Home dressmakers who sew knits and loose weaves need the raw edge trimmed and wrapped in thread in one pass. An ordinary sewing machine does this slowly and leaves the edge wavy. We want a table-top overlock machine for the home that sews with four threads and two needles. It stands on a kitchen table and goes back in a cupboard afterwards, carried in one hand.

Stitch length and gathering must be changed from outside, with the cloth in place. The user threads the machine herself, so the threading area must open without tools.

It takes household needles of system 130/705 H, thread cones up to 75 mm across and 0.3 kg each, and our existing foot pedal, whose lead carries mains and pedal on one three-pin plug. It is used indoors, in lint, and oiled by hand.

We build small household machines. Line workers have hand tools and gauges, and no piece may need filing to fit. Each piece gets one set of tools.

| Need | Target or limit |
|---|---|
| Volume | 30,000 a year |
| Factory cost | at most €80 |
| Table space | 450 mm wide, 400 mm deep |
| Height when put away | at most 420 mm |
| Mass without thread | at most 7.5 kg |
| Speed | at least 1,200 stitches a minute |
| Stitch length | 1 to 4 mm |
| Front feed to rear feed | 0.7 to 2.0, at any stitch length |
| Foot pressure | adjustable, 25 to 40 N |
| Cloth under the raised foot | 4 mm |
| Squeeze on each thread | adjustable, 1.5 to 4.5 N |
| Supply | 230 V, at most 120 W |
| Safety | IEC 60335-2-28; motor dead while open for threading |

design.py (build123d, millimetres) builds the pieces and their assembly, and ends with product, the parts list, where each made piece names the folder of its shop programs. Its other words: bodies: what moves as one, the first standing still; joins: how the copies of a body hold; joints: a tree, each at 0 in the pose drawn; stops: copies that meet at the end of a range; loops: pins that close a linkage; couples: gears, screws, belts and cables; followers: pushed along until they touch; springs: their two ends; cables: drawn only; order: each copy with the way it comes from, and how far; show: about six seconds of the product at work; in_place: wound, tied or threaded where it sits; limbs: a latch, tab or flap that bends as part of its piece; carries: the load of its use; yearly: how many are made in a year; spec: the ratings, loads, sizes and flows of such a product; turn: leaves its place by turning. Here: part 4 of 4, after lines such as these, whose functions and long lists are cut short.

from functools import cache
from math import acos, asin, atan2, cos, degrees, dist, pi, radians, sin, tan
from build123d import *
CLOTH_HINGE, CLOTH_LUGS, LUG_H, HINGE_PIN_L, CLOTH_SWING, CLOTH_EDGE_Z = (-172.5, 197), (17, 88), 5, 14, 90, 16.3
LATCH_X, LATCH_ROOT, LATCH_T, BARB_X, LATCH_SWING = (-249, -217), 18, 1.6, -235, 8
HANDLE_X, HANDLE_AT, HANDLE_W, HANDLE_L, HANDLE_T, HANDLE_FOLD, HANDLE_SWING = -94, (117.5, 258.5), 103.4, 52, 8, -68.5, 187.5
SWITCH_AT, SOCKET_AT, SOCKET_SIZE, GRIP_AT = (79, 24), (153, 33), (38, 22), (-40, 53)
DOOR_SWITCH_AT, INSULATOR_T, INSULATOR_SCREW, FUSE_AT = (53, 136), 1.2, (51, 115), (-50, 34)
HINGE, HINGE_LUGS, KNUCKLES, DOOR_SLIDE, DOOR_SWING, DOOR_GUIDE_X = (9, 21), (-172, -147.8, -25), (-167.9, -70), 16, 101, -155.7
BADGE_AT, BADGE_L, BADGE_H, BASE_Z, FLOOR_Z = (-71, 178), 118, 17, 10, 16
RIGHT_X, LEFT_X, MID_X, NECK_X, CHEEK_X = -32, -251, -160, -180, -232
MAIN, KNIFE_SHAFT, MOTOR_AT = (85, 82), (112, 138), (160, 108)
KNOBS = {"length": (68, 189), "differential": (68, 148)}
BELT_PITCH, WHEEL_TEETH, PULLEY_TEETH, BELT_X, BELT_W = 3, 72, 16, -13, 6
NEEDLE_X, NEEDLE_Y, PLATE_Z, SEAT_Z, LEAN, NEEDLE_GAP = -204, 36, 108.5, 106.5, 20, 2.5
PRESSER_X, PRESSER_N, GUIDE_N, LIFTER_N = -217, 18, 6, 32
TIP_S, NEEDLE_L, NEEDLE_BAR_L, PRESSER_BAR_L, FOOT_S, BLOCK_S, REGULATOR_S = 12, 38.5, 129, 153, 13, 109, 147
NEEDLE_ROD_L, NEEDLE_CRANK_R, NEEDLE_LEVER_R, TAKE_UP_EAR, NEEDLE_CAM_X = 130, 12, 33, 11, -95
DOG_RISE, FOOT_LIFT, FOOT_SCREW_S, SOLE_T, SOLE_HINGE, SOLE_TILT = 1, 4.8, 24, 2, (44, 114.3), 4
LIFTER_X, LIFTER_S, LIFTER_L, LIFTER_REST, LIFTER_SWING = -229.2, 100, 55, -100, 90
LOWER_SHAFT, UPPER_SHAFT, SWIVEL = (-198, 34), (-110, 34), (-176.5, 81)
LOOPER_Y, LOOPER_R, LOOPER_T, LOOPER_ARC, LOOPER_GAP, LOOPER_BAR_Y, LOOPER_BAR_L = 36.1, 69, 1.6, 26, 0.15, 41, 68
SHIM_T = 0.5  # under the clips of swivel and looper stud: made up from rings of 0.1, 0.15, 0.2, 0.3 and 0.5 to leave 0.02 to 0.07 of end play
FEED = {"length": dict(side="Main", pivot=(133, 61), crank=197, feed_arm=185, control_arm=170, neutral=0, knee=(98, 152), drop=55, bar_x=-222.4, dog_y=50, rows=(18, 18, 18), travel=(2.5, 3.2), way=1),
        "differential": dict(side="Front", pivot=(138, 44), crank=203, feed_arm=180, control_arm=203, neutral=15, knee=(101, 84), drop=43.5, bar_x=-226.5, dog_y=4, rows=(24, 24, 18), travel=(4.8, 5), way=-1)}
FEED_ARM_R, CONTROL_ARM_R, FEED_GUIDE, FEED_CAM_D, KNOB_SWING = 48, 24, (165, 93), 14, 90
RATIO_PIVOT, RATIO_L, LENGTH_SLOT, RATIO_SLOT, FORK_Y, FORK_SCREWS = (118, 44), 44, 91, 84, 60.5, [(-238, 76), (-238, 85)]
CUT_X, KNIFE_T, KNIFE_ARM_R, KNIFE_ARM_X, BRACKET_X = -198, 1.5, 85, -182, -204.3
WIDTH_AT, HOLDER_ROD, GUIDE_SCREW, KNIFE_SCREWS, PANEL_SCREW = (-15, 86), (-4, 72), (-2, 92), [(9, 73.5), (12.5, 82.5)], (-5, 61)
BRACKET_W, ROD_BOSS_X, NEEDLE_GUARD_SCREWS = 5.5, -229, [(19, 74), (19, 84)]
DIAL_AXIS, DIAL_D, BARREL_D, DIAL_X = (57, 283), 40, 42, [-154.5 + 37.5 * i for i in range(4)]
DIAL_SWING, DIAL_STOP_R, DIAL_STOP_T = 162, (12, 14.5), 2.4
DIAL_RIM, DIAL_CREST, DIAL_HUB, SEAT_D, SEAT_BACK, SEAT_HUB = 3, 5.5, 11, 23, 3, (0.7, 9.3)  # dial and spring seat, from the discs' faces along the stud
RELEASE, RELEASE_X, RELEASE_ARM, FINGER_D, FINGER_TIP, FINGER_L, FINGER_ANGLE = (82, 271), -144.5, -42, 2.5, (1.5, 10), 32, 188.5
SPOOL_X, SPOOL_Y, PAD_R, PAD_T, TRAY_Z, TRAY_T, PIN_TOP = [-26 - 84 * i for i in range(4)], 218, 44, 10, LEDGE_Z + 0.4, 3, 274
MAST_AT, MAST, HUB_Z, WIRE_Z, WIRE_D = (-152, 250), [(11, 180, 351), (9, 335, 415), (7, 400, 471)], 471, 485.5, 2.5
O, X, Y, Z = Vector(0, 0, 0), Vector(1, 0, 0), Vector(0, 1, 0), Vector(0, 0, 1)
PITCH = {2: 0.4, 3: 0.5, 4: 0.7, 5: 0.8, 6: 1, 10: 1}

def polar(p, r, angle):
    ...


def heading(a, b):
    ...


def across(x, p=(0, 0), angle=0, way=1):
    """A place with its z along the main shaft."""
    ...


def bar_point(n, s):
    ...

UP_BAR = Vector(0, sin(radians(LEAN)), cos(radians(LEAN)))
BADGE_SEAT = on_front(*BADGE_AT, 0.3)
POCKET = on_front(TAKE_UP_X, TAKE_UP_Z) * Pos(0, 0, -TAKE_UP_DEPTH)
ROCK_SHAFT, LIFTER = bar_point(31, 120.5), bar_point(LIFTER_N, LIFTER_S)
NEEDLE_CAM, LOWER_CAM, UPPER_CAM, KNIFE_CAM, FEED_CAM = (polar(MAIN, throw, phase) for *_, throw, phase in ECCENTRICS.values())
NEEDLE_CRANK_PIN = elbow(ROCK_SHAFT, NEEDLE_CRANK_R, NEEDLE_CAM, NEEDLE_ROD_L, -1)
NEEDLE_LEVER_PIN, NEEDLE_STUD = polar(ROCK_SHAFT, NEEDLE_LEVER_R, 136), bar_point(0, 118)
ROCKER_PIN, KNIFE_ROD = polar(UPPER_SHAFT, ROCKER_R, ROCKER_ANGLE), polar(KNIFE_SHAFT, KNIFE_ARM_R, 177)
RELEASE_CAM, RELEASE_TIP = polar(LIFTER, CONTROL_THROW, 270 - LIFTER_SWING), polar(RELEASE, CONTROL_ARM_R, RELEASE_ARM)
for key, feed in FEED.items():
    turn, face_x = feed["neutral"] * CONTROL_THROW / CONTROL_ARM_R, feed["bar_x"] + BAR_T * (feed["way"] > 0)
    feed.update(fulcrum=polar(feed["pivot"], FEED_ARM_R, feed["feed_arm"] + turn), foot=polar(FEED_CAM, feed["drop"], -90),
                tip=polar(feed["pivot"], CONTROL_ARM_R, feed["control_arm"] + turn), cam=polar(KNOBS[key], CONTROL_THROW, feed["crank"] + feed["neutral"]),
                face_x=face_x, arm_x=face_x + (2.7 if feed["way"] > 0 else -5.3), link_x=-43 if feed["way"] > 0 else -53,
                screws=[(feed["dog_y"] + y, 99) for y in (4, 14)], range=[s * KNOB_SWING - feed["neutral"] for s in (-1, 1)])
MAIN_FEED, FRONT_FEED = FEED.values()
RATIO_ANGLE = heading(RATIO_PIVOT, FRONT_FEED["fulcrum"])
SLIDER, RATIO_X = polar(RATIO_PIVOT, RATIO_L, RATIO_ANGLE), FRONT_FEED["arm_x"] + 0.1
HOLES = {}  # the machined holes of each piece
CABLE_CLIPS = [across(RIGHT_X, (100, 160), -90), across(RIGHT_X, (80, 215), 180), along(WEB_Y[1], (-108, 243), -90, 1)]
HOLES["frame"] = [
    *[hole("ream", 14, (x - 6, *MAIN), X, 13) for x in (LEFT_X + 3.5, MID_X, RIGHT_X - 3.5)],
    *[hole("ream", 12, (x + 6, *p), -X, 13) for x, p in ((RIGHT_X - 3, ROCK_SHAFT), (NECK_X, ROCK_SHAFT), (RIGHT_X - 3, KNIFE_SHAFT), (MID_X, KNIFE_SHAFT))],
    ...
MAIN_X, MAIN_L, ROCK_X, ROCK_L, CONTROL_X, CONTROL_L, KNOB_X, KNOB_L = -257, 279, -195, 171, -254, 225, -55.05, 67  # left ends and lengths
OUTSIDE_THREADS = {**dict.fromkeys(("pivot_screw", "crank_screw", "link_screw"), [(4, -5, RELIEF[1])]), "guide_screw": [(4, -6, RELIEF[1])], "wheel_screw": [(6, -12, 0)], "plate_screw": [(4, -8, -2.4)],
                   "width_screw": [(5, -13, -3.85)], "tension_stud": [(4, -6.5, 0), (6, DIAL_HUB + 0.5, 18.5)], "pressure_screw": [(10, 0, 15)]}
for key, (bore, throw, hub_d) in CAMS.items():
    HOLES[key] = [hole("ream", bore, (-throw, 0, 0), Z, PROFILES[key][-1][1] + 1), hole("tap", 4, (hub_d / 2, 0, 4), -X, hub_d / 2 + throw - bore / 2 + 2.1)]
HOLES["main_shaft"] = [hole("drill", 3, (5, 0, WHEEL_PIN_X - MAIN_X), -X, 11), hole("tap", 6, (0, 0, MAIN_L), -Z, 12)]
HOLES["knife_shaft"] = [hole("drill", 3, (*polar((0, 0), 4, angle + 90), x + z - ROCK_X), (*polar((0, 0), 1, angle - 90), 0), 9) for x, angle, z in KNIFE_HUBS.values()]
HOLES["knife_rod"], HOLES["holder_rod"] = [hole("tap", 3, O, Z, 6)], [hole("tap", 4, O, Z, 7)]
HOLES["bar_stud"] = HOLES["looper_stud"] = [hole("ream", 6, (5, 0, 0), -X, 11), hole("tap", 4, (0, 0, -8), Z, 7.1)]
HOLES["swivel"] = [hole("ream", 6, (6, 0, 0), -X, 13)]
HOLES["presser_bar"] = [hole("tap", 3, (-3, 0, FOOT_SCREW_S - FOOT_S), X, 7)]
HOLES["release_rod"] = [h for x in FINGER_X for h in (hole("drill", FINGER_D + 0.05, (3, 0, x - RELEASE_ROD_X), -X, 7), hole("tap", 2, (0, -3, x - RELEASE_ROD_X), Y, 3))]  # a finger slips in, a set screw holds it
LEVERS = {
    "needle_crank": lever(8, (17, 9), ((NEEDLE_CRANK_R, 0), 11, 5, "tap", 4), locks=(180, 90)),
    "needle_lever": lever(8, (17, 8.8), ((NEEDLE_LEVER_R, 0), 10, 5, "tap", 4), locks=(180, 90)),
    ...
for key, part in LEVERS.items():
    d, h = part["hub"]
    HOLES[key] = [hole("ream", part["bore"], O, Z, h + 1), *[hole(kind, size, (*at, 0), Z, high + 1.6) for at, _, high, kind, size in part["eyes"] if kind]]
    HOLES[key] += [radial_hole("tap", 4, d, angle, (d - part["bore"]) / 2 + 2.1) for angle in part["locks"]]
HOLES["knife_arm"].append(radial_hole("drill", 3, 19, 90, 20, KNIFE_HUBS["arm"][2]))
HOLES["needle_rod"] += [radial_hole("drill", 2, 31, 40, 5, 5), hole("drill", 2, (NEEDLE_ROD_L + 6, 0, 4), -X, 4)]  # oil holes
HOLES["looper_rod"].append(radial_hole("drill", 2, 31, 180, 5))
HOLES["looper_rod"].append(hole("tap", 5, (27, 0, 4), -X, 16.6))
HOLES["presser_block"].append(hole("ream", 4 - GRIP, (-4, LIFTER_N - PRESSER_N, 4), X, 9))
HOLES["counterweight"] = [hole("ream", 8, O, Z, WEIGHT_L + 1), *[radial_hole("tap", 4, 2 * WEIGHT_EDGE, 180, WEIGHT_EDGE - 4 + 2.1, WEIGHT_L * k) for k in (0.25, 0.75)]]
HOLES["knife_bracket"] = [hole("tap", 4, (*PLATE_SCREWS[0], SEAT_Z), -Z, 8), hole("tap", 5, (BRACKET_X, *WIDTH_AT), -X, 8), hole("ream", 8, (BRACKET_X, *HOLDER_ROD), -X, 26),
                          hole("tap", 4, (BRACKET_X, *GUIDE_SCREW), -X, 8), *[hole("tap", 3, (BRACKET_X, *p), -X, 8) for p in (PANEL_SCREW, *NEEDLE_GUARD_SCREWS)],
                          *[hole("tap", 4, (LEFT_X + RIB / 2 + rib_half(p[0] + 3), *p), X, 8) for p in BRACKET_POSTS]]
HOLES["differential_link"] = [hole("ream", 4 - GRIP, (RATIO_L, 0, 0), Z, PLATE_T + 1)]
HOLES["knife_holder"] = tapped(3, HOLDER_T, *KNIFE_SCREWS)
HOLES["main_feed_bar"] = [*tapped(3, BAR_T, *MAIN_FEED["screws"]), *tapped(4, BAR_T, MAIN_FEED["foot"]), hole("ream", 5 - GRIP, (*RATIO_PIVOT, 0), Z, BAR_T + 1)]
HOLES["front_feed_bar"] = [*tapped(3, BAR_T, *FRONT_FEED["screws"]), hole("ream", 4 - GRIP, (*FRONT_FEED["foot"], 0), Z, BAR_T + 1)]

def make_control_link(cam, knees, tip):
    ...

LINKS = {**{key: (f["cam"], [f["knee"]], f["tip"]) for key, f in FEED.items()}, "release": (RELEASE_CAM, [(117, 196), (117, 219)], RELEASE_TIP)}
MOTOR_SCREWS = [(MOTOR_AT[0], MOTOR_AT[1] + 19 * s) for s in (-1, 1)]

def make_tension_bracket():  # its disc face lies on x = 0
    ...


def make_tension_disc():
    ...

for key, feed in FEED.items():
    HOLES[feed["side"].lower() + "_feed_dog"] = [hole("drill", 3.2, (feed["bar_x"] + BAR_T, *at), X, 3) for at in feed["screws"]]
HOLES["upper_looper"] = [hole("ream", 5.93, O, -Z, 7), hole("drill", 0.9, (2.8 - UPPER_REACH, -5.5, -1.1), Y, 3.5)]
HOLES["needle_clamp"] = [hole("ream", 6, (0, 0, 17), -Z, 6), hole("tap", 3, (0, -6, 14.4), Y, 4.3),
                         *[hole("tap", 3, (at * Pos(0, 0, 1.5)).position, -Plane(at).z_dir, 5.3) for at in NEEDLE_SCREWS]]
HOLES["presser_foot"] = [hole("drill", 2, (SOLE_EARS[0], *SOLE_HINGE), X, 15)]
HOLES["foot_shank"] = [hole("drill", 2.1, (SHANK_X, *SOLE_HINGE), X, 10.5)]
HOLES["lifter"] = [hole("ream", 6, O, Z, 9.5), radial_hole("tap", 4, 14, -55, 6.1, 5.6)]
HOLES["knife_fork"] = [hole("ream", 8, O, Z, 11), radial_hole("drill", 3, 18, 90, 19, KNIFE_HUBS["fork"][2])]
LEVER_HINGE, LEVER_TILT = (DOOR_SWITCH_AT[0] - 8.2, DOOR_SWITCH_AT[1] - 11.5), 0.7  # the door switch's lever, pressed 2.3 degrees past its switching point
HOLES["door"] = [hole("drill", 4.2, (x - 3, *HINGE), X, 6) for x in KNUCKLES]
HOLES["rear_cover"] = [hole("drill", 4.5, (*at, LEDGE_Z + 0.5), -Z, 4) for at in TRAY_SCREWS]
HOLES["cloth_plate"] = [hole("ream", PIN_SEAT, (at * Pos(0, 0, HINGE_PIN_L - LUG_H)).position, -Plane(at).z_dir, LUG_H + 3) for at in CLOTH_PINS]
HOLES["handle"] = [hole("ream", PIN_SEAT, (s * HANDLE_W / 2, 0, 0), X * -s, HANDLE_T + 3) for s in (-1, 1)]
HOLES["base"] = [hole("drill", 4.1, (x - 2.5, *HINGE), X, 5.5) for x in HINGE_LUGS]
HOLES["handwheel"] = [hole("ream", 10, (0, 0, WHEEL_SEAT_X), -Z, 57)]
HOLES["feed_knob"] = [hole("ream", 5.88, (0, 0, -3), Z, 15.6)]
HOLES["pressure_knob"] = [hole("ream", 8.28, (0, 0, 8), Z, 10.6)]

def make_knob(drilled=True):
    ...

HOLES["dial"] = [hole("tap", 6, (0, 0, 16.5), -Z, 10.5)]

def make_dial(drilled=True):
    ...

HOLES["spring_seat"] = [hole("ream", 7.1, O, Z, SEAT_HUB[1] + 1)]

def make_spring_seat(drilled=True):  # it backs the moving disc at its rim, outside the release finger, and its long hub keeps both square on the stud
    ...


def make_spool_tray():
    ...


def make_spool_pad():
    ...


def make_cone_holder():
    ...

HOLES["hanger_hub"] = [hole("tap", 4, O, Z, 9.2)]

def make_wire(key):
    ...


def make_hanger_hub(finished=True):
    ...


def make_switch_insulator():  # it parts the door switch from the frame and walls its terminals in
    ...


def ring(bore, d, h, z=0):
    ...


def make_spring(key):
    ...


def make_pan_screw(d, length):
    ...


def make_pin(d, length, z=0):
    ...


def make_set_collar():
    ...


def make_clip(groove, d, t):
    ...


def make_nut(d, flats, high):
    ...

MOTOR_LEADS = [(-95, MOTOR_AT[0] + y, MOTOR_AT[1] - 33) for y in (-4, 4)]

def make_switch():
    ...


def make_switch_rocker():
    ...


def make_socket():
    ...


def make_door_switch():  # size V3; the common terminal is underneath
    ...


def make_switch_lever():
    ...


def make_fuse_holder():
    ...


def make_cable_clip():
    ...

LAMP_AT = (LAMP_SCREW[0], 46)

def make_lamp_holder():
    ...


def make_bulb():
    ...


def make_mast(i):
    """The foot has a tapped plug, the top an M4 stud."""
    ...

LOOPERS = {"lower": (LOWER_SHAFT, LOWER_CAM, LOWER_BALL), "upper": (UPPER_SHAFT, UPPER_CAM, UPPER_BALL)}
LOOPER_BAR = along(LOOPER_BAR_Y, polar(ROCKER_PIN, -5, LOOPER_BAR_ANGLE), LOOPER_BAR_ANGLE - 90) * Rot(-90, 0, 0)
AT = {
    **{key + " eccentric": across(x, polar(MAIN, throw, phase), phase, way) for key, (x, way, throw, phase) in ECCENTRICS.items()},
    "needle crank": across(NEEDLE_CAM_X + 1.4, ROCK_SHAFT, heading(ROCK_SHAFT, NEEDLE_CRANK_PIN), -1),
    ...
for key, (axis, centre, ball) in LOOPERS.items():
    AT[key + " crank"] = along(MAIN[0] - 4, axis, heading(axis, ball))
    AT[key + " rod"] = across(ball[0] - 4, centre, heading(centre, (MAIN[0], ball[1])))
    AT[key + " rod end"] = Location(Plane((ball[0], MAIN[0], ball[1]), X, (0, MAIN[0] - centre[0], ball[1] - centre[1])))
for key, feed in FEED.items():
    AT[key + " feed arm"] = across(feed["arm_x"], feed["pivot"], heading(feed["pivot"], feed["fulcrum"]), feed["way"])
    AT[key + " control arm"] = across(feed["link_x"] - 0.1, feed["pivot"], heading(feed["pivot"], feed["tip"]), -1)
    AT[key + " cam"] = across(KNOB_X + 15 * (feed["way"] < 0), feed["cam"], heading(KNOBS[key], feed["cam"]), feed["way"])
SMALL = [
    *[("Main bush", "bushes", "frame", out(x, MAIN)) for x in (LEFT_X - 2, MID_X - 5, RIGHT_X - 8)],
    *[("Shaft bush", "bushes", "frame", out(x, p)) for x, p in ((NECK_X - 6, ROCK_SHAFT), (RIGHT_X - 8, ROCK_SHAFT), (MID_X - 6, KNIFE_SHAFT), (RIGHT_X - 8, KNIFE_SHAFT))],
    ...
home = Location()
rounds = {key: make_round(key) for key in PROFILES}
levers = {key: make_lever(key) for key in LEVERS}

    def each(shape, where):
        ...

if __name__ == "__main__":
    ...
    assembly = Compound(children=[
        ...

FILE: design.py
        across(FRONT_FEED["link_x"]) * make_control_link(*LINKS["differential"]),  # Front control link-1
        *each(levers["feed_arm"], [AT[k + " feed arm"] for k in FEED]),  # Feed arm
        *each(levers["control_arm"], [*[AT[k + " control arm"] for k in FEED], AT["release arm"]]),  # Control arm
        *each(rounds["control_shaft"], [across(CONTROL_X, f["pivot"]) for f in FEED.values()]),  # Control shaft
        *each(rounds["control_cam"], [AT[k + " cam"] for k in LINKS]),  # Control cam
        *each(rounds["knob_shaft"], [across(KNOB_X, p) for p in KNOBS.values()]),  # Knob shaft
        *each(make_knob(), [across(0, p) for p in KNOBS.values()]),  # Feed knob
        *each(make_tension_bracket(), [Pos(x - 1.5, 0, 0) for x in DIAL_X]),  # Tension bracket
        *each(rounds["tension_stud"], [across(x - 1.5, DIAL_AXIS) for x in DIAL_X]),  # Tension stud
        *each(make_tension_disc(), [across(x, DIAL_AXIS, 0, way) for x in DIAL_X for way in (-1, 1)]),  # Tension disc
        *each(make_spring_seat(), [across(x, DIAL_AXIS) for x in DIAL_X]),  # Spring seat
        *each(make_spring("tension_spring"), [across(x + SEAT_BACK, DIAL_AXIS) for x in DIAL_X]),  # Tension spring
        *each(make_spring("dial_spring"), [across(x + 16.5, DIAL_AXIS) for x in DIAL_X]),  # Dial spring
        *each(make_dial(), [across(x, DIAL_AXIS) for x in DIAL_X]),  # Dial
        home * make_spool_tray(),  # Spool tray-1
        Pos(0, 0, TRAY_Z + TRAY_T) * make_spool_pad(),  # Spool pad-1
        *each(make_cone_holder(), [Pos(x, SPOOL_Y, TRAY_Z + TRAY_T + PAD_T) for x in SPOOL_X]),  # Cone holder
        Pos(*MAST_AT) * make_mast(0),  # Mast foot-1
        Pos(*MAST_AT) * make_mast(1),  # Mast middle-1
        Pos(*MAST_AT) * make_mast(2),  # Mast top-1
        Pos(*MAST_AT, HUB_Z) * make_hanger_hub(),  # Hanger hub-1
        home * make_wire("left_hanger"),  # Left hanger-1
        home * make_wire("right_hanger"),  # Right hanger-1

        home * make_wire("rear_hanger"),  # Rear hanger-1
        AT["switch"] * make_switch(),  # Power switch-1
        AT["switch"] * make_switch_rocker(),  # Power switch rocker-1
        across(-0.7, SOCKET_AT) * make_socket(),  # Socket-1
        AT["door switch"] * make_door_switch(),  # Door switch-1
        across(RIGHT_X + INSULATOR_T, LEVER_HINGE, 90 + LEVER_TILT) * make_switch_lever(),  # Door switch lever-1
        across(RIGHT_X, DOOR_SWITCH_AT, 90) * make_switch_insulator(),  # Switch insulator-1
        AT["fuse"] * make_fuse_holder(),  # Fuse holder-1
        *each(make_cable_clip(), CABLE_CLIPS),  # Cable clip
        home * make_lamp_holder(),  # Lamp holder-1
        Pos(*LAMP_AT) * make_bulb(),  # Bulb-1
        *each(ring(10, 14, 10), "Main bush"),  # Main bush
        *each(ring(8, 12, 12), "Shaft bush"),  # Shaft bush
        *each(ring(6, 10, 10), "Bar bush"),  # Bar bush
        *each(make_pin(6, 45), "Feed guide pin"),  # Feed guide pin
        *each(make_pin(4, 45), "Presser guide pin"),  # Presser guide pin
        *each(make_pin(3, 10), "Stop pin"),  # Stop pin
        *each(make_pin(4, 16), "Lifter pin"),  # Lifter pin
        *each(make_pin(3, 24), "Knife pin"),  # Knife pin
        *each(make_pin(4, 8), "Fulcrum pin"),  # Fulcrum pin
        *each(ring(1.8, 3, 16), "Wheel pin"),  # Wheel pin
        *each(ring(1.8, 3, 18), "Hub pin"),  # Hub pin
        *each(ring(1.2, 2, 14), "Sole pin"),  # Sole pin
        *each(make_pin(4, 6), "Feed pin"),  # Feed pin
        *each(make_pin(5, 14), "Link pin"),  # Link pin
        *each(make_pin(4, HINGE_PIN_L), "Hinge pin"),  # Hinge pin
        *each(make_set_collar(), "Set collar"),  # Set collar
        *each(ring(6.05, 12, SHIM_T), "Shim"),  # Shim
        *each(ring(8.05, 14, SHIM_T), "Swivel shim"),  # Swivel shim
        *each(ring(6.2, 11, 0.6), "Wave washer"),  # Wave washer
        *each(make_nut(5, 8, 2.5), "Lock nut"),  # Lock nut
        *each(make_nut(4, 7, 3.2), "Stud nut"),  # Stud nut
        *each(make_nut(4, 7, 5), "Tray nut"),  # Tray nut
        *each(make_nut(3, 5.5, 2.4), "Take-up nut"),  # Take-up nut
        *each(ring(4.3, 9, 0.8), "Tray washer"),  # Tray washer
        *each(rounds["pivot_screw"], "Pivot screw"),  # Pivot screw
        *each(rounds["crank_screw"], "Crank screw"),  # Crank screw
        *each(rounds["link_screw"], "Link screw"),  # Link screw
        *each(rounds["guide_screw"], "Guide screw"),  # Guide screw
        *each(rounds["plate_screw"], "Plate screw"),  # Plate screw
        *each(make_pin(4, 8, -8), "Set screw M4x8"),  # Set screw M4x8
        *each(make_pin(4, 4, -4), "Set screw M4x4"),  # Set screw M4x4
        *each(make_pin(3, 3, -3), "Set screw M3x3"),  # Set screw M3x3
        *each(make_pin(2, 3, -3), "Set screw M2x3"),  # Set screw M2x3
        *each(make_pan_screw(3, 5), "Screw M3x5"),  # Screw M3x5
        *each(make_pan_screw(3, 6), "Screw M3x6"),  # Screw M3x6
        *each(make_pan_screw(3, 8), "Screw M3x8"),  # Screw M3x8
        *each(make_pan_screw(3, 20), "Screw M3x20"),  # Screw M3x20
        *each(make_pan_screw(4, 6), "Screw M4x6"),  # Screw M4x6
        *each(make_pan_screw(4, 8), "Screw M4x8"),  # Screw M4x8
        *each(make_pan_screw(4, 12), "Screw M4x12"),  # Screw M4x12
        *each(make_pan_screw(5, 16), "Screw M5x16"),  # Screw M5x16
        *each(make_pan_screw(2.9, 9.5), "Tapping screw"),  # Tapping screw
        *each(make_pan_screw(2.9, 16), "Long tapping screw"),  # Long tapping screw

        *each(make_clip(8, 16, 1), "Clip 8"),  # Clip 8

        *each(make_clip(6, 12, 0.7), "Clip 6"),  # Clip 6
        *each(make_clip(5, 11, 0.7), "Clip 5"),  # Clip 5
        *each(make_clip(4, 9, 0.7), "Clip 4"),  # Clip 4
        *each(make_clip(3.2, 7, 0.6), "Clip 3.2"),  # Clip 3.2
    ])


# ---------------------------------------------------------------- the product
def small(use=None, body=None, kind=None):
    """The copies of the small parts of one use, body or kind, with their places."""
    names = [f"{k}-{sum(o[0] == k for o in SMALL[:i + 1])}" for i, (k, *_) in enumerate(SMALL)]
    return {name: place for name, (k, u, b, place) in zip(names, SMALL) if u == use or b == body or k == kind}


def one(use):
    return next(iter(small(use)))


def put(names, way=None, travel=30, *path):
    step = {"put": [n if n[0] == "@" or n[-1].isdigit() else n + "-1" for n in names.split(", ")]}
    return step | ({"path": [way * travel, *path]} if path else {"from": way, "travel": travel} if way else {})


def fit(*uses, travel=18):
    """A step for each small part: clips come from the side, the rest along their axis."""
    return [put(name, -Plane(at).x_dir if "Clip" in name else Plane(at).z_dir, 10 if "Clip" in name else travel) for use in uses for name, at in small(use).items()]


def group(name, steps, *way):
    return [{"group": name, "steps": steps}, put("@" + name, *way)]


def made(material, finish, *names):
    pieces = {}
    for name in names:
        key = name.lower().replace(" ", "_").replace("-", "_")
        threads = [{"male": False, "d": h["d"], "pitch": PITCH[h["d"]], "from": h["at"], "to": h["at"] + h["axis"] * h["depth"]} for h in HOLES.get(key, []) if h["kind"] == "tap"]
        threads += [{"male": True, "d": d, "pitch": PITCH[d], "from": [0, 0, a], "to": [0, 0, b]} for d, a, b in OUTSIDE_THREADS.get(key, [])]
        pieces[name] = {"folder": key, "material": material, "finish": finish} | ({"threads": threads} if threads else {})
    return pieces


def unit(bought, material, finish, grams, **more):
    return {"bought": bought, "material": material, "finish": finish, "grams": grams, **more}


def thread(d, a, b, male=False):
    return {"male": male, "d": d, "pitch": PITCH[d], "from": a, "to": b}


def joint(name, kind, on, at, axis, **more):
    return {"name": name, "type": kind, "on": on, "moves": name, "at": at, "axis": axis, **more}


def pin(a, b, at, axis=X, **more):
    return {"between": [a, b], "at": at, "axis": axis, **more}


def wire(*points):
    ways = [Vector(b) - Vector(a) for a, b in zip([points[0], *points], [*points[1:], points[-1]])]
    return {"d": 2, "finish": "black rubber", "through": [["frame", p, w.normalized()] for p, w in zip(points, ways)]}


SIDES = {key: (feed["side"], i) for i, (key, feed) in enumerate(FEED.items(), 1)}
AS_SET, LONGEST = {k + " knob": 0 for k in FEED}, {k + " knob": f["range"][0] for k, f in FEED.items()}
BODIES = {
    "frame": "Frame", "main": "Main shaft, Handwheel, Wheel screw, Eccentric-1, Eccentric-2, Eccentric-3, Knife eccentric, Feed eccentric", "motor": "Motor shaft, Motor pulley",
    "needle rod": "Needle rod", "rock": "Rock shaft-1, Needle crank, Needle lever, Counterweight", "needle link": "Needle link, Needle take-up", "needle bar": "Needle bar, Bar stud-1, Needle clamp, Needle-1, Needle-2",
    "lower rod": "Looper rod-1, Rod end-1", "lower looper": "Looper shaft-1, Lower crank, Rod end ball-1, Looper arm, Lower looper",
    "upper rod": "Looper rod-2, Rod end-2", "rocker": "Looper shaft-2, Upper crank, Rod end ball-2, Looper rocker, Thread guide-4, Thread guide-5", "swivel": "Swivel", "looper bar": "Looper bar, Looper stud, Upper looper",
    "knife": "Knife shaft, Knife fork, Knife arm", "blade": "Knife rod, Upper knife", "holder": "Knife holder, Lower knife, Holder rod", "width knob": "Width screw",
    "presser": "Presser bar, Foot shank, Presser block", "sole": "Presser foot", "pressure knob": "Pressure screw, Pressure knob", "lifter": "Lifter, Lifter shaft, Control cam-3",
    "release link": "Release link", "release": "Release rod, Control arm-3, " + ", ".join(f"Release finger-{i}" for i in range(1, 5)), **{f"disc {i}": f"Tension disc-{2 * i}, Spring seat-{i}" for i in range(1, 5)},
    "ratio link": "Differential link", "cloth plate": "Cloth plate", "handle": "Handle",
    "door": "Door, Badge plate, Waste guard, Door catch", "door switch": "Door switch lever", "power": "Power switch rocker",
    "mast middle": "Mast middle", "mast top": "Mast top, Hanger hub, Left hanger, Right hanger, Rear hanger", **{f"dial {i}": f"Dial-{i}" for i in range(1, 5)},
    **{f"{k} {body}": copies for k, (side, i) in SIDES.items() for body, copies in (
        ("feed lever", f"{side} feed lever"), ("feed bar", f"{side} feed bar, {side} feed dog"), ("regulator", f"Control shaft-{i}, Feed arm-{i}, Control arm-{i}"),
        ("link", f"{side} control link"), ("knob", f"Knob shaft-{i}, Control cam-{i}, Feed knob-{i}"))}}
WHITE, STEEL, HARD = "#efede6 plastic", "free-cutting steel 11SMnPb30", "case-hardening steel 16MnCr5"
MOTOR_UNIT, MAST_UNIT = "sewing machine motor 230 V 100 W, 6500 rpm, 0.2 N m at starting, double insulated, with thermal cut-out and suppressor", "telescopic mast, 3 sections, 11 x 290, M4 socket and stud"
ROD_END, ROCKER, MICRO = "rod end M5, male, right-hand, bore 5, 4.2 kN", "snap-in mains rocker switch 21 x 15, 250 V 6 A", "door microswitch, size V3, with a hinged lever of 50 mm, 250 V 5 A"
LIVE, PEDAL, NEUTRAL = ((-24.7, SOCKET_AT[0] + y, SOCKET_AT[1]) for y in (-9, 0, 9))
POWER_IN, POWER_OUT = ((-20, SWITCH_AT[0] + y, SWITCH_AT[1]) for y in (7, 0))
DOOR_IN, DOOR_OUT = ((AT["door switch"] * Pos(*p, 5.15)).position for p in ((-9, -15.95), (21.9, -1.5)))  # common, normally open
FUSE_IN, FUSE_OUT = ((AT["fuse"] * Pos(x, 0, -33)).position for x in (-3, 3))
CLIP_A, CLIP_B, CLIP_C = ([(at * Pos(-10, y, 3.25)).position for y in (-6, 6)] for at in CABLE_CLIPS)

product = {
    "name": "Household overlock sewing machine", "yearly": 30000,
    "pieces": {
        **made("ABS V0", WHITE, "Base", "Tension cover", "Front cover", "Side cover", "Rear cover", "Switch insulator"),
        **made("ABS", WHITE, "Cloth plate", "End panel", "Door", "Waste guard", "Badge plate", "Lower take-up cover", "Upper take-up cover", "Spool tray", "Feed knob", "Pressure knob", "Hanger hub", "Handle"),
        **made("acetal (POM)", WHITE, "Handwheel", "Dial", "Spring seat"), **made("PP", WHITE, "Cone holder"), **made("foam", "light grey plastic", "Spool pad"),
        **made("aluminium A380", "aluminium", "Frame", "Knife bracket", *[key.replace("_", " ").capitalize() for key in LEVERS]),
        **made("hardened shaft steel", "steel", "Main shaft", "Rock shaft", "Knife shaft", "Looper shaft", "Needle bar", "Presser bar", "Looper bar"),
        **made(STEEL, "steel", "Control shaft", "Knob shaft", "Knife rod", "Hinge rod", "Control cam", "Swivel", "Pressure screw", "Holder rod", "Lifter shaft", "Release rod"),
        **made(HARD, "steel", "Eccentric", "Knife eccentric", "Feed eccentric", "Main feed dog", "Front feed dog", "Knife fork", "Bar stud", "Looper stud"),
        **made("stainless steel 420", "stainless steel", "Lower looper", "Upper looper", "Presser foot", "Foot shank", "Needle clamp", "Needle guard", "Lifter"),
        **made("cold-heading steel C10C", "nickel", "Pivot screw", "Guide screw", "Plate screw", "Wheel screw", "Width screw", "Tension stud"), **made("cold-heading steel C10C", "steel", "Crank screw", "Link screw"),
        **made("steel DC01", "zinc steel", "Release link", "Motor plate", "Knife holder", "Door catch", "Tension bracket", "Main control link", "Front control link"),
        **made("steel DC01", "blackened steel", "Main feed lever", "Front feed lever", "Main feed bar", "Front feed bar", "Differential link", "Feed guide", "Needle link"),
        **made("steel C45", "nickel", "Needle plate"), **made("tool steel O1", "steel", "Upper knife", "Lower knife"),
        **made("stainless steel 304", "stainless steel", "Tension disc", "Left hanger", "Right hanger", "Rear hanger", "Thread guide", "Needle take-up"),
        **made("spring steel", "steel", "Presser spring", "Tension spring", "Knife spring", "Door spring", "Dial spring", "Holder spring"), **made("bolt steel 23MnB4", "nickel", "Release finger"),
        **made(STEEL, "steel", "Counterweight"),
        "Motor": unit(MOTOR_UNIT, "steel", "zinc steel", 1000, threads=[thread(4, (0, z - MOTOR_AT[1], 0), (0, z - MOTOR_AT[1], -8)) for _, z in MOTOR_SCREWS]),
        "Motor shaft": unit(MOTOR_UNIT, "steel", "steel", 5),
        "Motor pulley": unit("timing pulley HTD 3M, 16 teeth, 9 mm belt, bore 5", "aluminium 6061", "aluminium", 6.6, threads=[thread(3, (2.5, 0, 3.5), (6, 0, 3.5))]),
        "Belt": unit("timing belt round-tooth 3 mm, 6 wide, endless, 300 long, 100 teeth", "rubber", "black rubber", 4, flexible=True),
        "Rod end": unit(ROD_END, "zinc steel", "zinc steel", 9.2, threads=[thread(5, (0, 0, -33), (0, 0, -13), True)]), "Rod end ball": unit(ROD_END, "bearing steel", "chrome", 3.8),
        "Needle": unit("sewing machine needle 130/705 H, size 90", "steel", "nickel", 0.4),
        "Mast foot": unit(MAST_UNIT, "brass", "chrome", 48, threads=[thread(4, (0, 0, MAST[0][1]), (0, 0, MAST[0][1] + 8))]), "Mast middle": unit(MAST_UNIT, "brass", "chrome", 17),
        "Mast top": unit(MAST_UNIT, "brass", "chrome", 12, threads=[thread(4, (0, 0, HUB_Z), (0, 0, HUB_Z + 8), True)]),
        "Power switch": unit(ROCKER, "pa66", "black plastic", 2.8), "Power switch rocker": unit(ROCKER, "pa66", "black plastic", 0.9),
        "Door switch": unit(MICRO, "pbt", "black plastic", 6.1), "Door switch lever": unit(MICRO, "stainless steel 304", "stainless steel", 1),
        "Fuse holder": unit("snap-in panel fuse holder 5 x 20, 250 V, with fuse T 1 A", "pa66", "black plastic", 6),
        "Cable clip": unit("nylon cable clip for a 4 mm bundle, M4 screw", "pa6", "black plastic", 0.55),
        "Socket": unit("three-pin sewing machine socket for mains and pedal, 250 V 2.5 A, snap-in", "pa66", "black plastic", 14),
        "Lamp holder": unit("lamp holder B15d with bracket, 250 V", "pbt", "black plastic", 12), "Bulb": unit("LED bulb B15d 230 V 2 W", "glass", "clear", 10),
        **{name: unit("sintered bronze bush " + size, "sintered bronze", "bronze", grams) for name, size, grams in (("Main bush", "10 x 14 x 10", 5), ("Shaft bush", "8 x 12 x 12", 5), ("Bar bush", "6 x 10 x 10", 3.3))},
        "Wave washer": unit("wave spring washer 6.2 x 11 x 0.3, for 6 mm shaft, 110 N", "spring steel", "blackened steel", 0.1),
        **{name: unit("spring pin " + size, "spring steel", "blackened steel", grams) for name, size, grams in (("Wheel pin", "3 x 16", 0.6), ("Hub pin", "3 x 18", 0.65), ("Sole pin", "2 x 14", 0.22))},
        **{name: unit(f"hardened dowel pin {d} m6 x {length}, steel, DIN 6325", "hardened steel, 60 HRC", "ground steel", grams) for name, d, length, grams in (
            ("Feed guide pin", 6, 45, 10), ("Lifter pin", 4, 16, 1.6), ("Knife pin", 3, 24, 1.3), ("Fulcrum pin", 4, 8, 0.8), ("Feed pin", 4, 6, 0.6))},
        "Set collar": unit("set collar DIN 705 A, 6 x 12 x 8", "steel", "zinc steel", 5, threads=[thread(4, (3, 0, 4), (6, 0, 4))]),
        "Shim": unit("shim ring 6 x 12 x 0.5, steel, DIN 988", "steel", "steel", 0.33), "Swivel shim": unit("shim ring 8 x 14 x 0.5, steel, DIN 988", "steel", "steel", 0.41),
        **{name: {"bought": size} for name, size in {
            "Rubber foot": "FOOT 22x10", "Presser guide pin": "ISO2338 4x45", "Stop pin": "ISO2338 3x10", "Link pin": "ISO2338 5x14", "Hinge pin": "ISO2338 4x14", "Lock nut": "ISO4035 M5", "Stud nut": "ISO4032 M4",
            "Take-up nut": "ISO4032 M3", "Tray nut": "ISO10511 M4", "Tray washer": "ISO7089 M4", "Tapping screw": "TAPPING 2.9x9.5", "Long tapping screw": "TAPPING 2.9x16"}.items()},
        **{kind: {"bought": standard + kind[len(word):]} for kind, *_ in SMALL for word, standard in (("Screw", "ISO7045"), ("Set screw", "ISO4026"), ("Clip", "DIN6799")) if kind.startswith(word)}},
    "bodies": {body: put(copies)["put"] + list(small(body=body)) for body, copies in BODIES.items()},
    "joins": [
        *[[name, "Frame-1", "press"] for use in ("bushes", "feed guide", "presser guide") for name in small(use)], *[[f"Rubber foot-{i}", "Base-1", "glue"] for i in range(1, 5)],
        *[[f"Cone holder-{i}", "Spool pad-1", "rests"] for i in range(1, 5)],
        *[[*put(pair)["put"], "press"] for pair in (
            "Lifter pin, Presser block", "Knife pin, Knife arm", "Wheel pin, Main shaft", "Fulcrum pin-1, Feed arm-1", "Fulcrum pin-2, Feed arm-2", "Feed knob-1, Knob shaft-1", "Feed knob-2, Knob shaft-2",
            "Pressure knob, Pressure screw", "Upper looper, Looper bar", "Feed pin-1, Front feed bar", "Feed pin-2, Differential link", "Link pin, Main feed bar", "Sole pin, Presser foot",
            "Hub pin-1, Knife shaft", "Hub pin-1, Knife arm", "Hub pin-2, Knife shaft", "Hub pin-2, Knife fork",
            "Hinge pin-1, Cloth plate", "Hinge pin-2, Cloth plate", "Hinge pin-3, Handle", "Hinge pin-4, Handle")],  # the three knobs sit on knurls
        ["Bulb-1", "Lamp holder-1", "press"],  # a bayonet holds the bulb
        *[["Hanger hub-1", side + " hanger-1", "overmould"] for side in ("Left", "Right", "Rear")],
        *[[*put(pair)["put"], "glue"] for pair in ("Badge plate, Door", "Lower take-up cover, Front cover", "Upper take-up cover, Tension cover", "Spool pad, Spool tray")],
        ["Power switch-1", "Side cover-1", "snap"], ["Socket-1", "Side cover-1", "snap"], ["Fuse holder-1", "Rear cover-1", "snap"]],
    "joints": [
        joint("main", "hinge", "frame", (0, *MAIN), X, after=AS_SET), joint("motor", "hinge", "frame", (RIGHT_X, *MOTOR_AT), X),
        joint("needle rod", "hinge", "main", (NEEDLE_CAM_X + 5, *NEEDLE_CAM), X), joint("rock", "hinge", "frame", (NECK_X, *ROCK_SHAFT), X),
        joint("needle link", "hinge", "rock", (ROCK_X - 1, *NEEDLE_LEVER_PIN), X), joint("needle bar", "slide", "frame", (NEEDLE_X, *NEEDLE_STUD), UP_BAR),
        *[joint(k + " rod", "turn-slide", "main", (ball[0], *centre), X) for k, (_, centre, ball) in LOOPERS.items()],
        *[joint(name, "hinge", "frame", (x, 55, z), Y) for name, (x, z) in (("lower looper", LOWER_SHAFT), ("rocker", UPPER_SHAFT), ("swivel", SWIVEL))],
        joint("looper bar", "slide", "swivel", (SWIVEL[0], LOOPER_BAR_Y, SWIVEL[1]), Plane(LOOPER_BAR).z_dir),
        joint("knife", "hinge", "frame", (MID_X, *KNIFE_SHAFT), X), joint("blade", "slide", "knife", (KNIFE_ARM_X, *KNIFE_ROD), X, range=[-1, 1]),
        joint("holder", "slide", "frame", (BRACKET_X - 12, *HOLDER_ROD), X),
        joint("width knob", "hinge", "holder", (CUT_X - 3, *WIDTH_AT), X, range=[-450, 450], holds_by=[one("width clip"), "Knife holder-1"]),  # the holder's spring loads clip and thread
        *[j for (k, f), i in zip(FEED.items(), (1, 2)) for j in (  # the knobs also turn with the foot down, which the dogs then lift by 0.1
            joint(k + " knob", "hinge", "frame", (RIGHT_X, *KNOBS[k]), X, range=f["range"], after={"main": 0, "lifter": LIFTER_SWING}, holds_by=[f"Wave washer-{i}", f"Clip 5-{i}"]), joint(k + " link", "hinge", k + " knob", (f["link_x"] + 1, *f["cam"]), X),
            joint(k + " regulator", "hinge", "frame", (MID_X, *f["pivot"]), X), joint(k + " feed lever", "hinge", "main", (f["face_x"] + f["way"], *FEED_CAM), X),
            joint(k + " feed bar", "hinge", k + " feed lever", (f["face_x"] + f["way"], *f["foot"]), X))],

        joint("ratio link", "hinge", "length feed bar", (RATIO_X + 1, *RATIO_PIVOT), X),
        joint("presser", "slide", "frame", (PRESSER_X, *bar_point(PRESSER_N, 90)), UP_BAR, range=[0, FOOT_LIFT]),  # the foot also rides on the dogs, and sinks 1 onto the plate as they drop
        joint("sole", "hinge", "presser", (PRESSER_X, *SOLE_HINGE), X, range=[-SOLE_TILT, SOLE_TILT], after={"lifter": LIFTER_SWING}, holds_by="load"),
        joint("lifter", "hinge", "frame", (CHEEK_X, *LIFTER), X, range=[0, LIFTER_SWING], holds_by=["Lifter-1", "Lifter pin-1"]),  # raised, its lobe is past centre
        joint("release link", "hinge", "lifter", (RELEASE_X + 1, *RELEASE_CAM), X), joint("release", "hinge", "frame", (DIAL_X[1] - 2.5, *RELEASE), X),
        *[joint(f"disc {i}", "slide", "frame", (x, *DIAL_AXIS), X, range=[0, 1]) for i, x in enumerate(DIAL_X, 1)],
        joint("pressure knob", "screw", "frame", (PRESSER_X, *bar_point(PRESSER_N, REGULATOR_S)), UP_BAR, pitch=1, range=[-1735, 4320], comes_out=True),
        *[joint(f"dial {i + 1}", "screw", "frame", (x + 14, *DIAL_AXIS), X, pitch=1, range=[-DIAL_SWING, DIAL_SWING], holds_by=[f"Dial spring-{i + 1}", f"Dial-{i + 1}"]) for i, x in enumerate(DIAL_X)],
        joint("cloth plate", "hinge", "frame", (*CLOTH_HINGE, CLOTH_LUGS[0] + LUG_H / 2), -Z, range=[0, CLOTH_SWING], after={"latch": LATCH_SWING}),
        joint("handle", "hinge", "frame", (HANDLE_X - (HANDLE_W + LUG_H) / 2, *HANDLE_AT), X, range=[0, HANDLE_SWING], holds_by="hand"),
        joint("door", "turn-slide", "frame", (KNUCKLES[1], *HINGE), X, range={"slide": [0, DOOR_SLIDE], "turn": [0, DOOR_SWING]}, after={"door.slide": DOOR_SLIDE}, holds_by="hand"),  # shut, its catch and spring hold it; open, it lies on the table
        joint("door switch", "hinge", "frame", (RIGHT_X + 6, *LEVER_HINGE), X, range=[-0.6, 6.2]),
        joint("power", "hinge", "frame", (1, *SWITCH_AT), Z, range=[-20, 0]),
        # the sections also turn in each other
        joint("mast middle", "slide", "frame", (*MAST_AT, MAST[0][2]), Z, range=[-60, 0], holds_by=["Mast middle-1", "Mast foot-1"]),
        joint("mast top", "slide", "mast middle", (*MAST_AT, MAST[1][2]), Z, range=[-55, 0], holds_by=["Mast top-1", "Mast middle-1"])],
    "loops": [
        pin("needle rod", "rock", (NEEDLE_CAM_X + 3, *NEEDLE_CRANK_PIN)), pin("needle link", "needle bar", (ROCK_X - 1, *NEEDLE_STUD)),
        *[pin(k + " rod", body, AT[k + " rod end"].position, Y, type="ball") for k, body in (("lower", "lower looper"), ("upper", "rocker"))],
        pin("looper bar", "rocker", (ROCKER_PIN[0], 31.5, ROCKER_PIN[1]), Y),
        pin("knife", "main", (MID_X + 9, *KNIFE_CAM), type="slot", along=(0, *polar((0, 0), 1, heading(KNIFE_SHAFT, KNIFE_CAM)))),
        pin("release link", "release", (RELEASE_X + 1, *RELEASE_TIP)),
        pin("length feed lever", "length regulator", (MAIN_FEED["face_x"] + 1, *MAIN_FEED["fulcrum"]), type="slot", along=(0, *polar((0, 0), 1, LENGTH_SLOT))),
        pin("differential feed lever", "ratio link", (FRONT_FEED["face_x"] - 1, *SLIDER), type="slot", along=(0, *polar((0, 0), 1, RATIO_SLOT))),
        pin("ratio link", "differential regulator", (RATIO_X + 1, *FRONT_FEED["fulcrum"]), type="slot", along=(0, *polar((0, 0), 1, RATIO_ANGLE))),
        *[link for k, f in FEED.items() for link in (
            pin(k + " link", k + " regulator", (f["link_x"] + 1, *f["tip"])), pin(k + " feed bar", "frame", (f["bar_x"] + 1, *FEED_GUIDE), type="slot", along=Y))]],
    "limbs": [{"name": "latch", "of": "Base-1", "box": [(LATCH_X[0] - 1, -12, BASE_Z - 1), (LATCH_X[1] + 1, LATCH_ROOT - 1, FLOOR_Z)],
               "at": (BARB_X, LATCH_ROOT - 1, BASE_Z + LATCH_T / 2), "axis": X, "range": [0, LATCH_SWING]}],
    "couples": [{"follows": "motor", "drive": "main", "between": ["Motor pulley-1", "Handwheel-1"], "belt": "Belt-1"},
                {"follows": "holder", "drive": "width knob", "ratio": PITCH[5] / 360, "between": ["Knife bracket-1", "Width screw-1"]}],
    "followers": [{"joint": "presser", "between": ["Lifter pin-1", "Lifter-1"], "toward": -1},
                  {"joint": "blade", "between": ["Upper knife-1", "Lower knife-1"], "toward": -1},
                  {"joint": "door switch", "between": ["Door switch lever-1", "Door-1"], "toward": 1},
                  *[{"joint": f"disc {i}", "between": [f"Tension disc-{2 * i}", f"Release finger-{i}"], "toward": -1} for i in range(1, 5)]],
    "stops": [{"joint": "lifter", "at": at, "between": ["Lifter-1", f"Stop pin-{i}"]} for i, at in ((1, 0), (2, LIFTER_SWING))]
    + [{"joint": k + " knob", "at": at, "between": [f"Feed knob-{i}", "Side cover-1"]} for k, (_, i) in SIDES.items() for at in FEED[k]["range"]]
    + [{"joint": f"dial {i}", "at": s * DIAL_SWING, "between": [f"Dial-{i}", "Tension cover-1"]} for i in range(1, 5) for s in (-1, 1)]
    + [{"joint": "sole", "at": s * SOLE_TILT, "between": ["Presser foot-1", "Foot shank-1"]} for s in (-1, 1)]
    + [{"joint": name.lower(), "at": at, "between": [name + "-1", "Rear cover-1"]} for name, at in (("Cloth plate", CLOTH_SWING), ("Handle", 0), ("Handle", HANDLE_SWING))]
    + [{"joint": "pressure knob", "at": -1735, "between": ["Pressure screw-1", "Frame-1"]}],
    "springs": [
        {"copy": "Presser spring-1", "from": ["presser", (PRESSER_X, *bar_point(PRESSER_N, BLOCK_S + 8))], "to": ["pressure knob", (PRESSER_X, *bar_point(PRESSER_N, REGULATOR_S))]},
        {"copy": "Knife spring-1", "from": ["blade", (CUT_X + KNIFE_T, *KNIFE_ROD)], "to": ["knife", (KNIFE_ARM_X, *KNIFE_ROD)]},
        {"copy": "Door spring-1", "from": ["door", (KNUCKLES[1] + 2.05, *HINGE)], "to": ["frame", (HINGE_LUGS[2] - 1.95, *HINGE)]},
        {"copy": "Holder spring-1", "from": ["frame", (ROD_BOSS_X, *HOLDER_ROD)], "to": ["holder", (ROD_BOSS_X - 10, *HOLDER_ROD)]},
        *[{"copy": f"Tension spring-{i}", "from": [f"disc {i}", (x + SEAT_BACK, *DIAL_AXIS)], "to": [f"dial {i}", (x + 14, *DIAL_AXIS)]} for i, x in enumerate(DIAL_X, 1)],
        *[{"copy": f"Dial spring-{i}", "from": [f"dial {i}", (x + 16.5, *DIAL_AXIS)], "to": ["frame", (x + 24.5, *DIAL_AXIS)]} for i, x in enumerate(DIAL_X, 1)]],
    # Class II, so there is no earth. The leads are double insulated and end in fully insulated receptacles, which are not drawn
    # Fuse, power switch, door switch and motor are in series, and the pedal closes the loop to neutral; the lamp is fed after the power switch
    "cables": [
        wire(LIVE, (-30, 150, 33), (-46, 156, 34), FUSE_IN), wire(FUSE_OUT, (-44, 159, 30), (-30, 156, 28), (-27, 144, 20), (-27, 126, 18), (-27, 100, 22), (-28, 88, 24), POWER_IN),
        wire(POWER_OUT, (-28, 74, 25), (-27, 48, 32), (-26, 38, 70), (-24, 37, 108), (-12, 46, 120), (-10, 68, 128), (-20, 72, 127), DOOR_IN),
        wire(DOOR_OUT, (-22, 54.5, 164), (-11, 58, 166), (-20, 85, 170), *CLIP_A, (-26, 135, 168), (-24, 186, 145), (-28, 192, 100), (-42, 188, 68), (-80, 156, 62), MOTOR_LEADS[0]),
        wire(MOTOR_LEADS[1], (-85, 166, 58), (-36, 155, 42), PEDAL),
        wire(DOOR_IN, (-20, 72, 128), (-11, 74, 130), (-16, 88, 160), (-26, 90, 195), *CLIP_B[::-1], (-26, 78, 236), (-27, 72, 260), (-44, 68, 261), *CLIP_C, (-165, 68, 260), (-186, 66, 262), (-204, 50, 260), (LAMP_AT[0] + 7, LAMP_AT[1], 243)),
        wire((LAMP_AT[0] - 7, LAMP_AT[1], 243), (-214, 50, 264), (-186, 69, 262), (-165, 71, 260), *CLIP_C[::-1], (-44, 71, 261), (-26, 75, 260), (-24, 80, 236), *CLIP_B, (-27, 88, 180), *CLIP_A,
             (-23, 135, 170), (-20, 187, 148), (-24, 192, 100), (-26, 184, 52), (-30, 168, 36), NEUTRAL)],
    "order": [
        put("Frame"), *fit("bushes"),
        *[step for i, k in enumerate(LOOPERS, 1) for step in group(k + " drive", [
            put(f"Rod end-{i}, Rod end ball-{i}"), *[put(name, -Plane(AT[k + " rod"]).x_dir, 20) for name in (f"Lock nut-{i}", f"Looper rod-{i}")], put(f"Eccentric-{i + 1}", -Plane(AT[k + " eccentric"]).z_dir, 15),
            put(k.capitalize() + " crank", -Y), *fit(k + " ball")], Y, 120)],
        put("Looper shaft-1, Looper shaft-2", -Y, 60), *fit("looper clip", "loopers"),
        *group("needle drive", [put("Needle rod"), put("Eccentric-1", X), put("Needle crank", -X), *fit("needle crank pivot")], Y, 120),
        *group("knife drive", [put("Knife eccentric"), put("Knife fork", -X)], Y, 120),
        put("Feed guide", Y), *fit("fork"), *group("feed", [
            put("Main feed bar"), put("Main feed dog", X), *fit("length dog", "link pin"), put("Main feed lever", X), *fit("feed pivot"),
            *group("front feed", [put("Front feed bar"), put("Front feed dog", X), *fit("differential dog", "foot pin"), put("Front feed lever", -X)], -X),
            put("Feed eccentric", -X), *group("ratio link", [put("Differential link"), *fit("slider")], -X),
            *[step for k, (_, i) in SIDES.items() for step in group(k + " arm", [put(f"Feed arm-{i}"), *fit(k + " fulcrum")], X * FEED[k]["way"], 10)]], Y, 220),
        put("Set collar-1", Y), put("Feed guide pin", -X, 50), *fit("right collar", "collars"), put("Main shaft", X, 250), *fit("main clip", "eccentrics"),
        *[step for k, (side, i) in reversed(SIDES.items()) for step in group(k + " control", [
            put(side + " control link"), put(f"Control cam-{i}", -X * FEED[k]["way"]), put(f"Control arm-{i}", -X), *fit(k + " control pivot")], Y, 140)],
        put("Control shaft-1, Control shaft-2", X, 230), put("Knob shaft-1, Knob shaft-2", X), *fit("control clips", "regulators", "cams", "knob washers", "knob clips"),
        *group("upper looper", [put("Looper bar"), put("Upper looper", Plane(LOOPER_BAR).z_dir), put("Swivel", -Plane(LOOPER_BAR).z_dir, 50), put("Looper stud", -Plane(LOOPER_BAR).z_dir), *fit("looper stud")], -Y, 60),
        put("Looper rocker", -Y), put("Thread guide-4, Thread guide-5", -Y), *fit("looper take-ups"), put("Swivel shim", Y, 4, Z * 40, -X * 100), *fit("swivel clip", "stud clip"),  # each with the shims that its end play calls for
        *group("lower looper", [put("Looper arm"), put("Lower looper", -Y), *fit("lower looper")], -Y, 60), *fit("looper arms"),
        put("Lifter", X, 12, Y * 60), put("Lifter shaft", -X, 100), *fit("lifter clip", "lifter"), put("Control cam-3", X, 16, Y * 80), put(one("release cam"), -Y, 12, -Z * 20, Y * 80),
        *group("presser block", [put("Presser block"), *fit("lifter pin"), put("Presser spring", UP_BAR)], Y, 70),
        put("Presser guide pin", -UP_BAR, 50),
        *group("needle lever", [put("Needle lever"), put("Needle link", -X), put("Needle take-up", X), *fit("take-up", "needle link pivot"), put("Bar stud-1", -X)], -Y, 80),
        put("Counterweight", Y, 60), put("Rock shaft-1", X, 170), *fit("rock clip", "rock", "counterweight"),  # the weight is set to a gauge at the top of the needles' stroke
        put("Needle bar", UP_BAR, 140), *fit("needle stud"),
        *group("lower knife", [put("Knife holder"), put("Lower knife", X), put("Holder rod", -X), *fit("lower knife", "holder rod"), put("Width screw", X), *fit("width clip"),
                               put("Knife bracket", -X, 45), put("Holder spring", -X), *fit("holder clip", "guide screw"), put("Needle guard", -X), *fit("needle guard")], -Y, 60),
        *fit("knife bracket"), put("Needle plate", Z, 3, -X * 100), *fit("plate screws"),
        *group("needles", [put("Needle clamp"), put("Needle-1, Needle-2", -UP_BAR)], -UP_BAR, 7, -X * 80), *fit("clamp", "needles"),  # then the looper arm is slid until its point all but touches the right needle, and locked
        put("Presser bar", UP_BAR, 160), *fit("presser"),
        *group("foot", [put("Presser foot"), put("Foot shank", Z), *fit("sole pin")], -X, 40), *fit("foot"), put("Thread guide-1, Thread guide-2, Thread guide-3", -Y, 12), *fit("guides"),
        *group("upper knife", [put("Knife arm"), *fit("knife pin"), put("Knife rod", -X), *fit("rod clip"), put("Knife spring", -X), put("Upper knife", -X), *fit("upper knife")], Z, 14, -Y * 130),
        put("Knife shaft", X, 170), *fit("knife clip", "hub pins"),  # then the upper knife is set in its slot to overlap 0.8 at the bottom of its stroke
        # Each tension is calibrated on the bench: the dial is held at mid scale, the stud is turned by its slot until the discs carry 3.2 N, and then its nut is locked
        *[step for i in range(1, 5) for step in group(f"tension {i}", [
            put(f"Tension bracket-{i}"), put(f"Tension stud-{i}", X), *[put(name, X) for name in (f"Tension disc-{2 * i - 1}", f"Tension disc-{2 * i}", f"Spring seat-{i}", f"Tension spring-{i}", f"Dial-{i}", f"Dial spring-{i}")],
            *fit(f"dial {i} clip", f"dial {i} nut")], -Y, 50)],
        *fit("tension"), put("Lamp holder", -Y), *fit("lamp"), put("Bulb", -Z, 14, -Y * 40), put("Switch insulator", X), *fit("insulator"),
        put("Door switch, Door switch lever", X), *fit("door switch"), put("Cable clip-1, Cable clip-2", X), put("Cable clip-3", Y), *fit("cable clips"),
        put("Front cover", -Y, 80), *fit("front cover", "front cup"), put("Tension cover", -Y, 80), *fit("tension cover"), put("Lower take-up cover, Upper take-up cover", Plane(POCKET).z_dir),
        *group("release", [put("Release link"), put("Control arm-3", -X), *fit("release pivot")], X, 6, Y * 80), put("Shim", Y), put("Release rod", X, 130), *fit("release clip"),
        put(", ".join(f"Release finger-{i}" for i in range(1, 5)), (0, *polar((0, 0), -1, FINGER_ANGLE)), 35), *fit("fingers", "release"),
        *group("motor", [put("Motor, Motor shaft"), put("Motor plate", X), *fit("motor"), put("Motor pulley", X), *fit("pulley")], Y, 110), *fit("wheel pin"),
        put("Handwheel", X, 60), put("Wheel screw", X), {"put": ["Belt-1"], "in_place": "wound"}, *fit("motor plate"),  # the belt is slipped over both wheels, then tightened at the motor plate
        *group("side", [put("Side cover"), put("Power switch, Power switch rocker", X), put("Socket", X)], X, 70), *[put(name, -X, 40, Z * 9.5, Y * 140) for name in small("side cover")], put("Feed knob-1, Feed knob-2", X),
        put("Base", -Z), *fit("base"), put(", ".join(f"Rubber foot-{i}" for i in range(1, 5)), -Z),
        *group("rear", [put("Rear cover"), put("Fuse holder", Y, 40), put("Spool tray", Z), *fit("tray")], Y, 200), *fit("rear cover"), *group("pressure", [put("Pressure screw"), put("Pressure knob", UP_BAR)], UP_BAR, 60),
        *group("door", [put("Door"), put("Badge plate", Plane(BADGE_SEAT).z_dir), put("Waste guard", Y), *fit("guard"), put("Door catch", Y), *fit("catch"), put("Door spring", Y)], X, DOOR_SLIDE, -Y * 60),
        put("Hinge rod", -X, 160), *fit("hinge clips"), put("End panel", -Y, 60), *fit("end panel"), put("Cloth plate", -X, 130), *fit("cloth plate", travel=15),
        put("Handle", Y, 60), *fit("handle", travel=15),
        put("Spool pad", Z, 100), put(", ".join(f"Cone holder-{i}" for i in range(1, 5)), Z, 90),
        put("Mast foot, Mast middle, Mast top", Z, 40), *fit("mast"),
        *group("hanger", [put("Left hanger, Right hanger, Rear hanger"), put("Hanger hub", Z)], Z)],  # the hub is moulded round the wires
    "show": [{"light": True, "seconds": 0.3}, {"move": {"lifter": LIFTER_SWING}, "seconds": 0.4}, {"move": {"main": 0, **LONGEST}, "seconds": 0.4}, {"move": {"main": 360, **LONGEST}, "seconds": 0.7, "steady": True},
             {"move": {"main": 360, **AS_SET}, "seconds": 0.4}, {"move": {"lifter": 0}, "seconds": 0.4}, {"move": {"main": 1080, **AS_SET}, "seconds": 1.4, "steady": True},
             {"move": {"door.slide": DOOR_SLIDE}, "seconds": 0.4}, {"move": {"door.turn": DOOR_SWING}, "seconds": 0.8}, {"move": {"main": 1440, **AS_SET}, "seconds": 1.2, "steady": True}],  # with the door open only the handwheel turns it
    "carries": [{"on": ["Spool pad-1"], "newtons": 12}],  # four full cones
    "spec": {"volts": 230, "watts": 102, "work": [{"drive": "lifter", "by": "finger", "out": "presser", "travel": FOOT_LIFT},
                                                  {"drive": "main", "by": "motor", "out": "needle bar", "travel": 27.5, "newtons": 10, "rated": 200 * WHEEL_TEETH / PULLEY_TEETH}]}}  # at starting
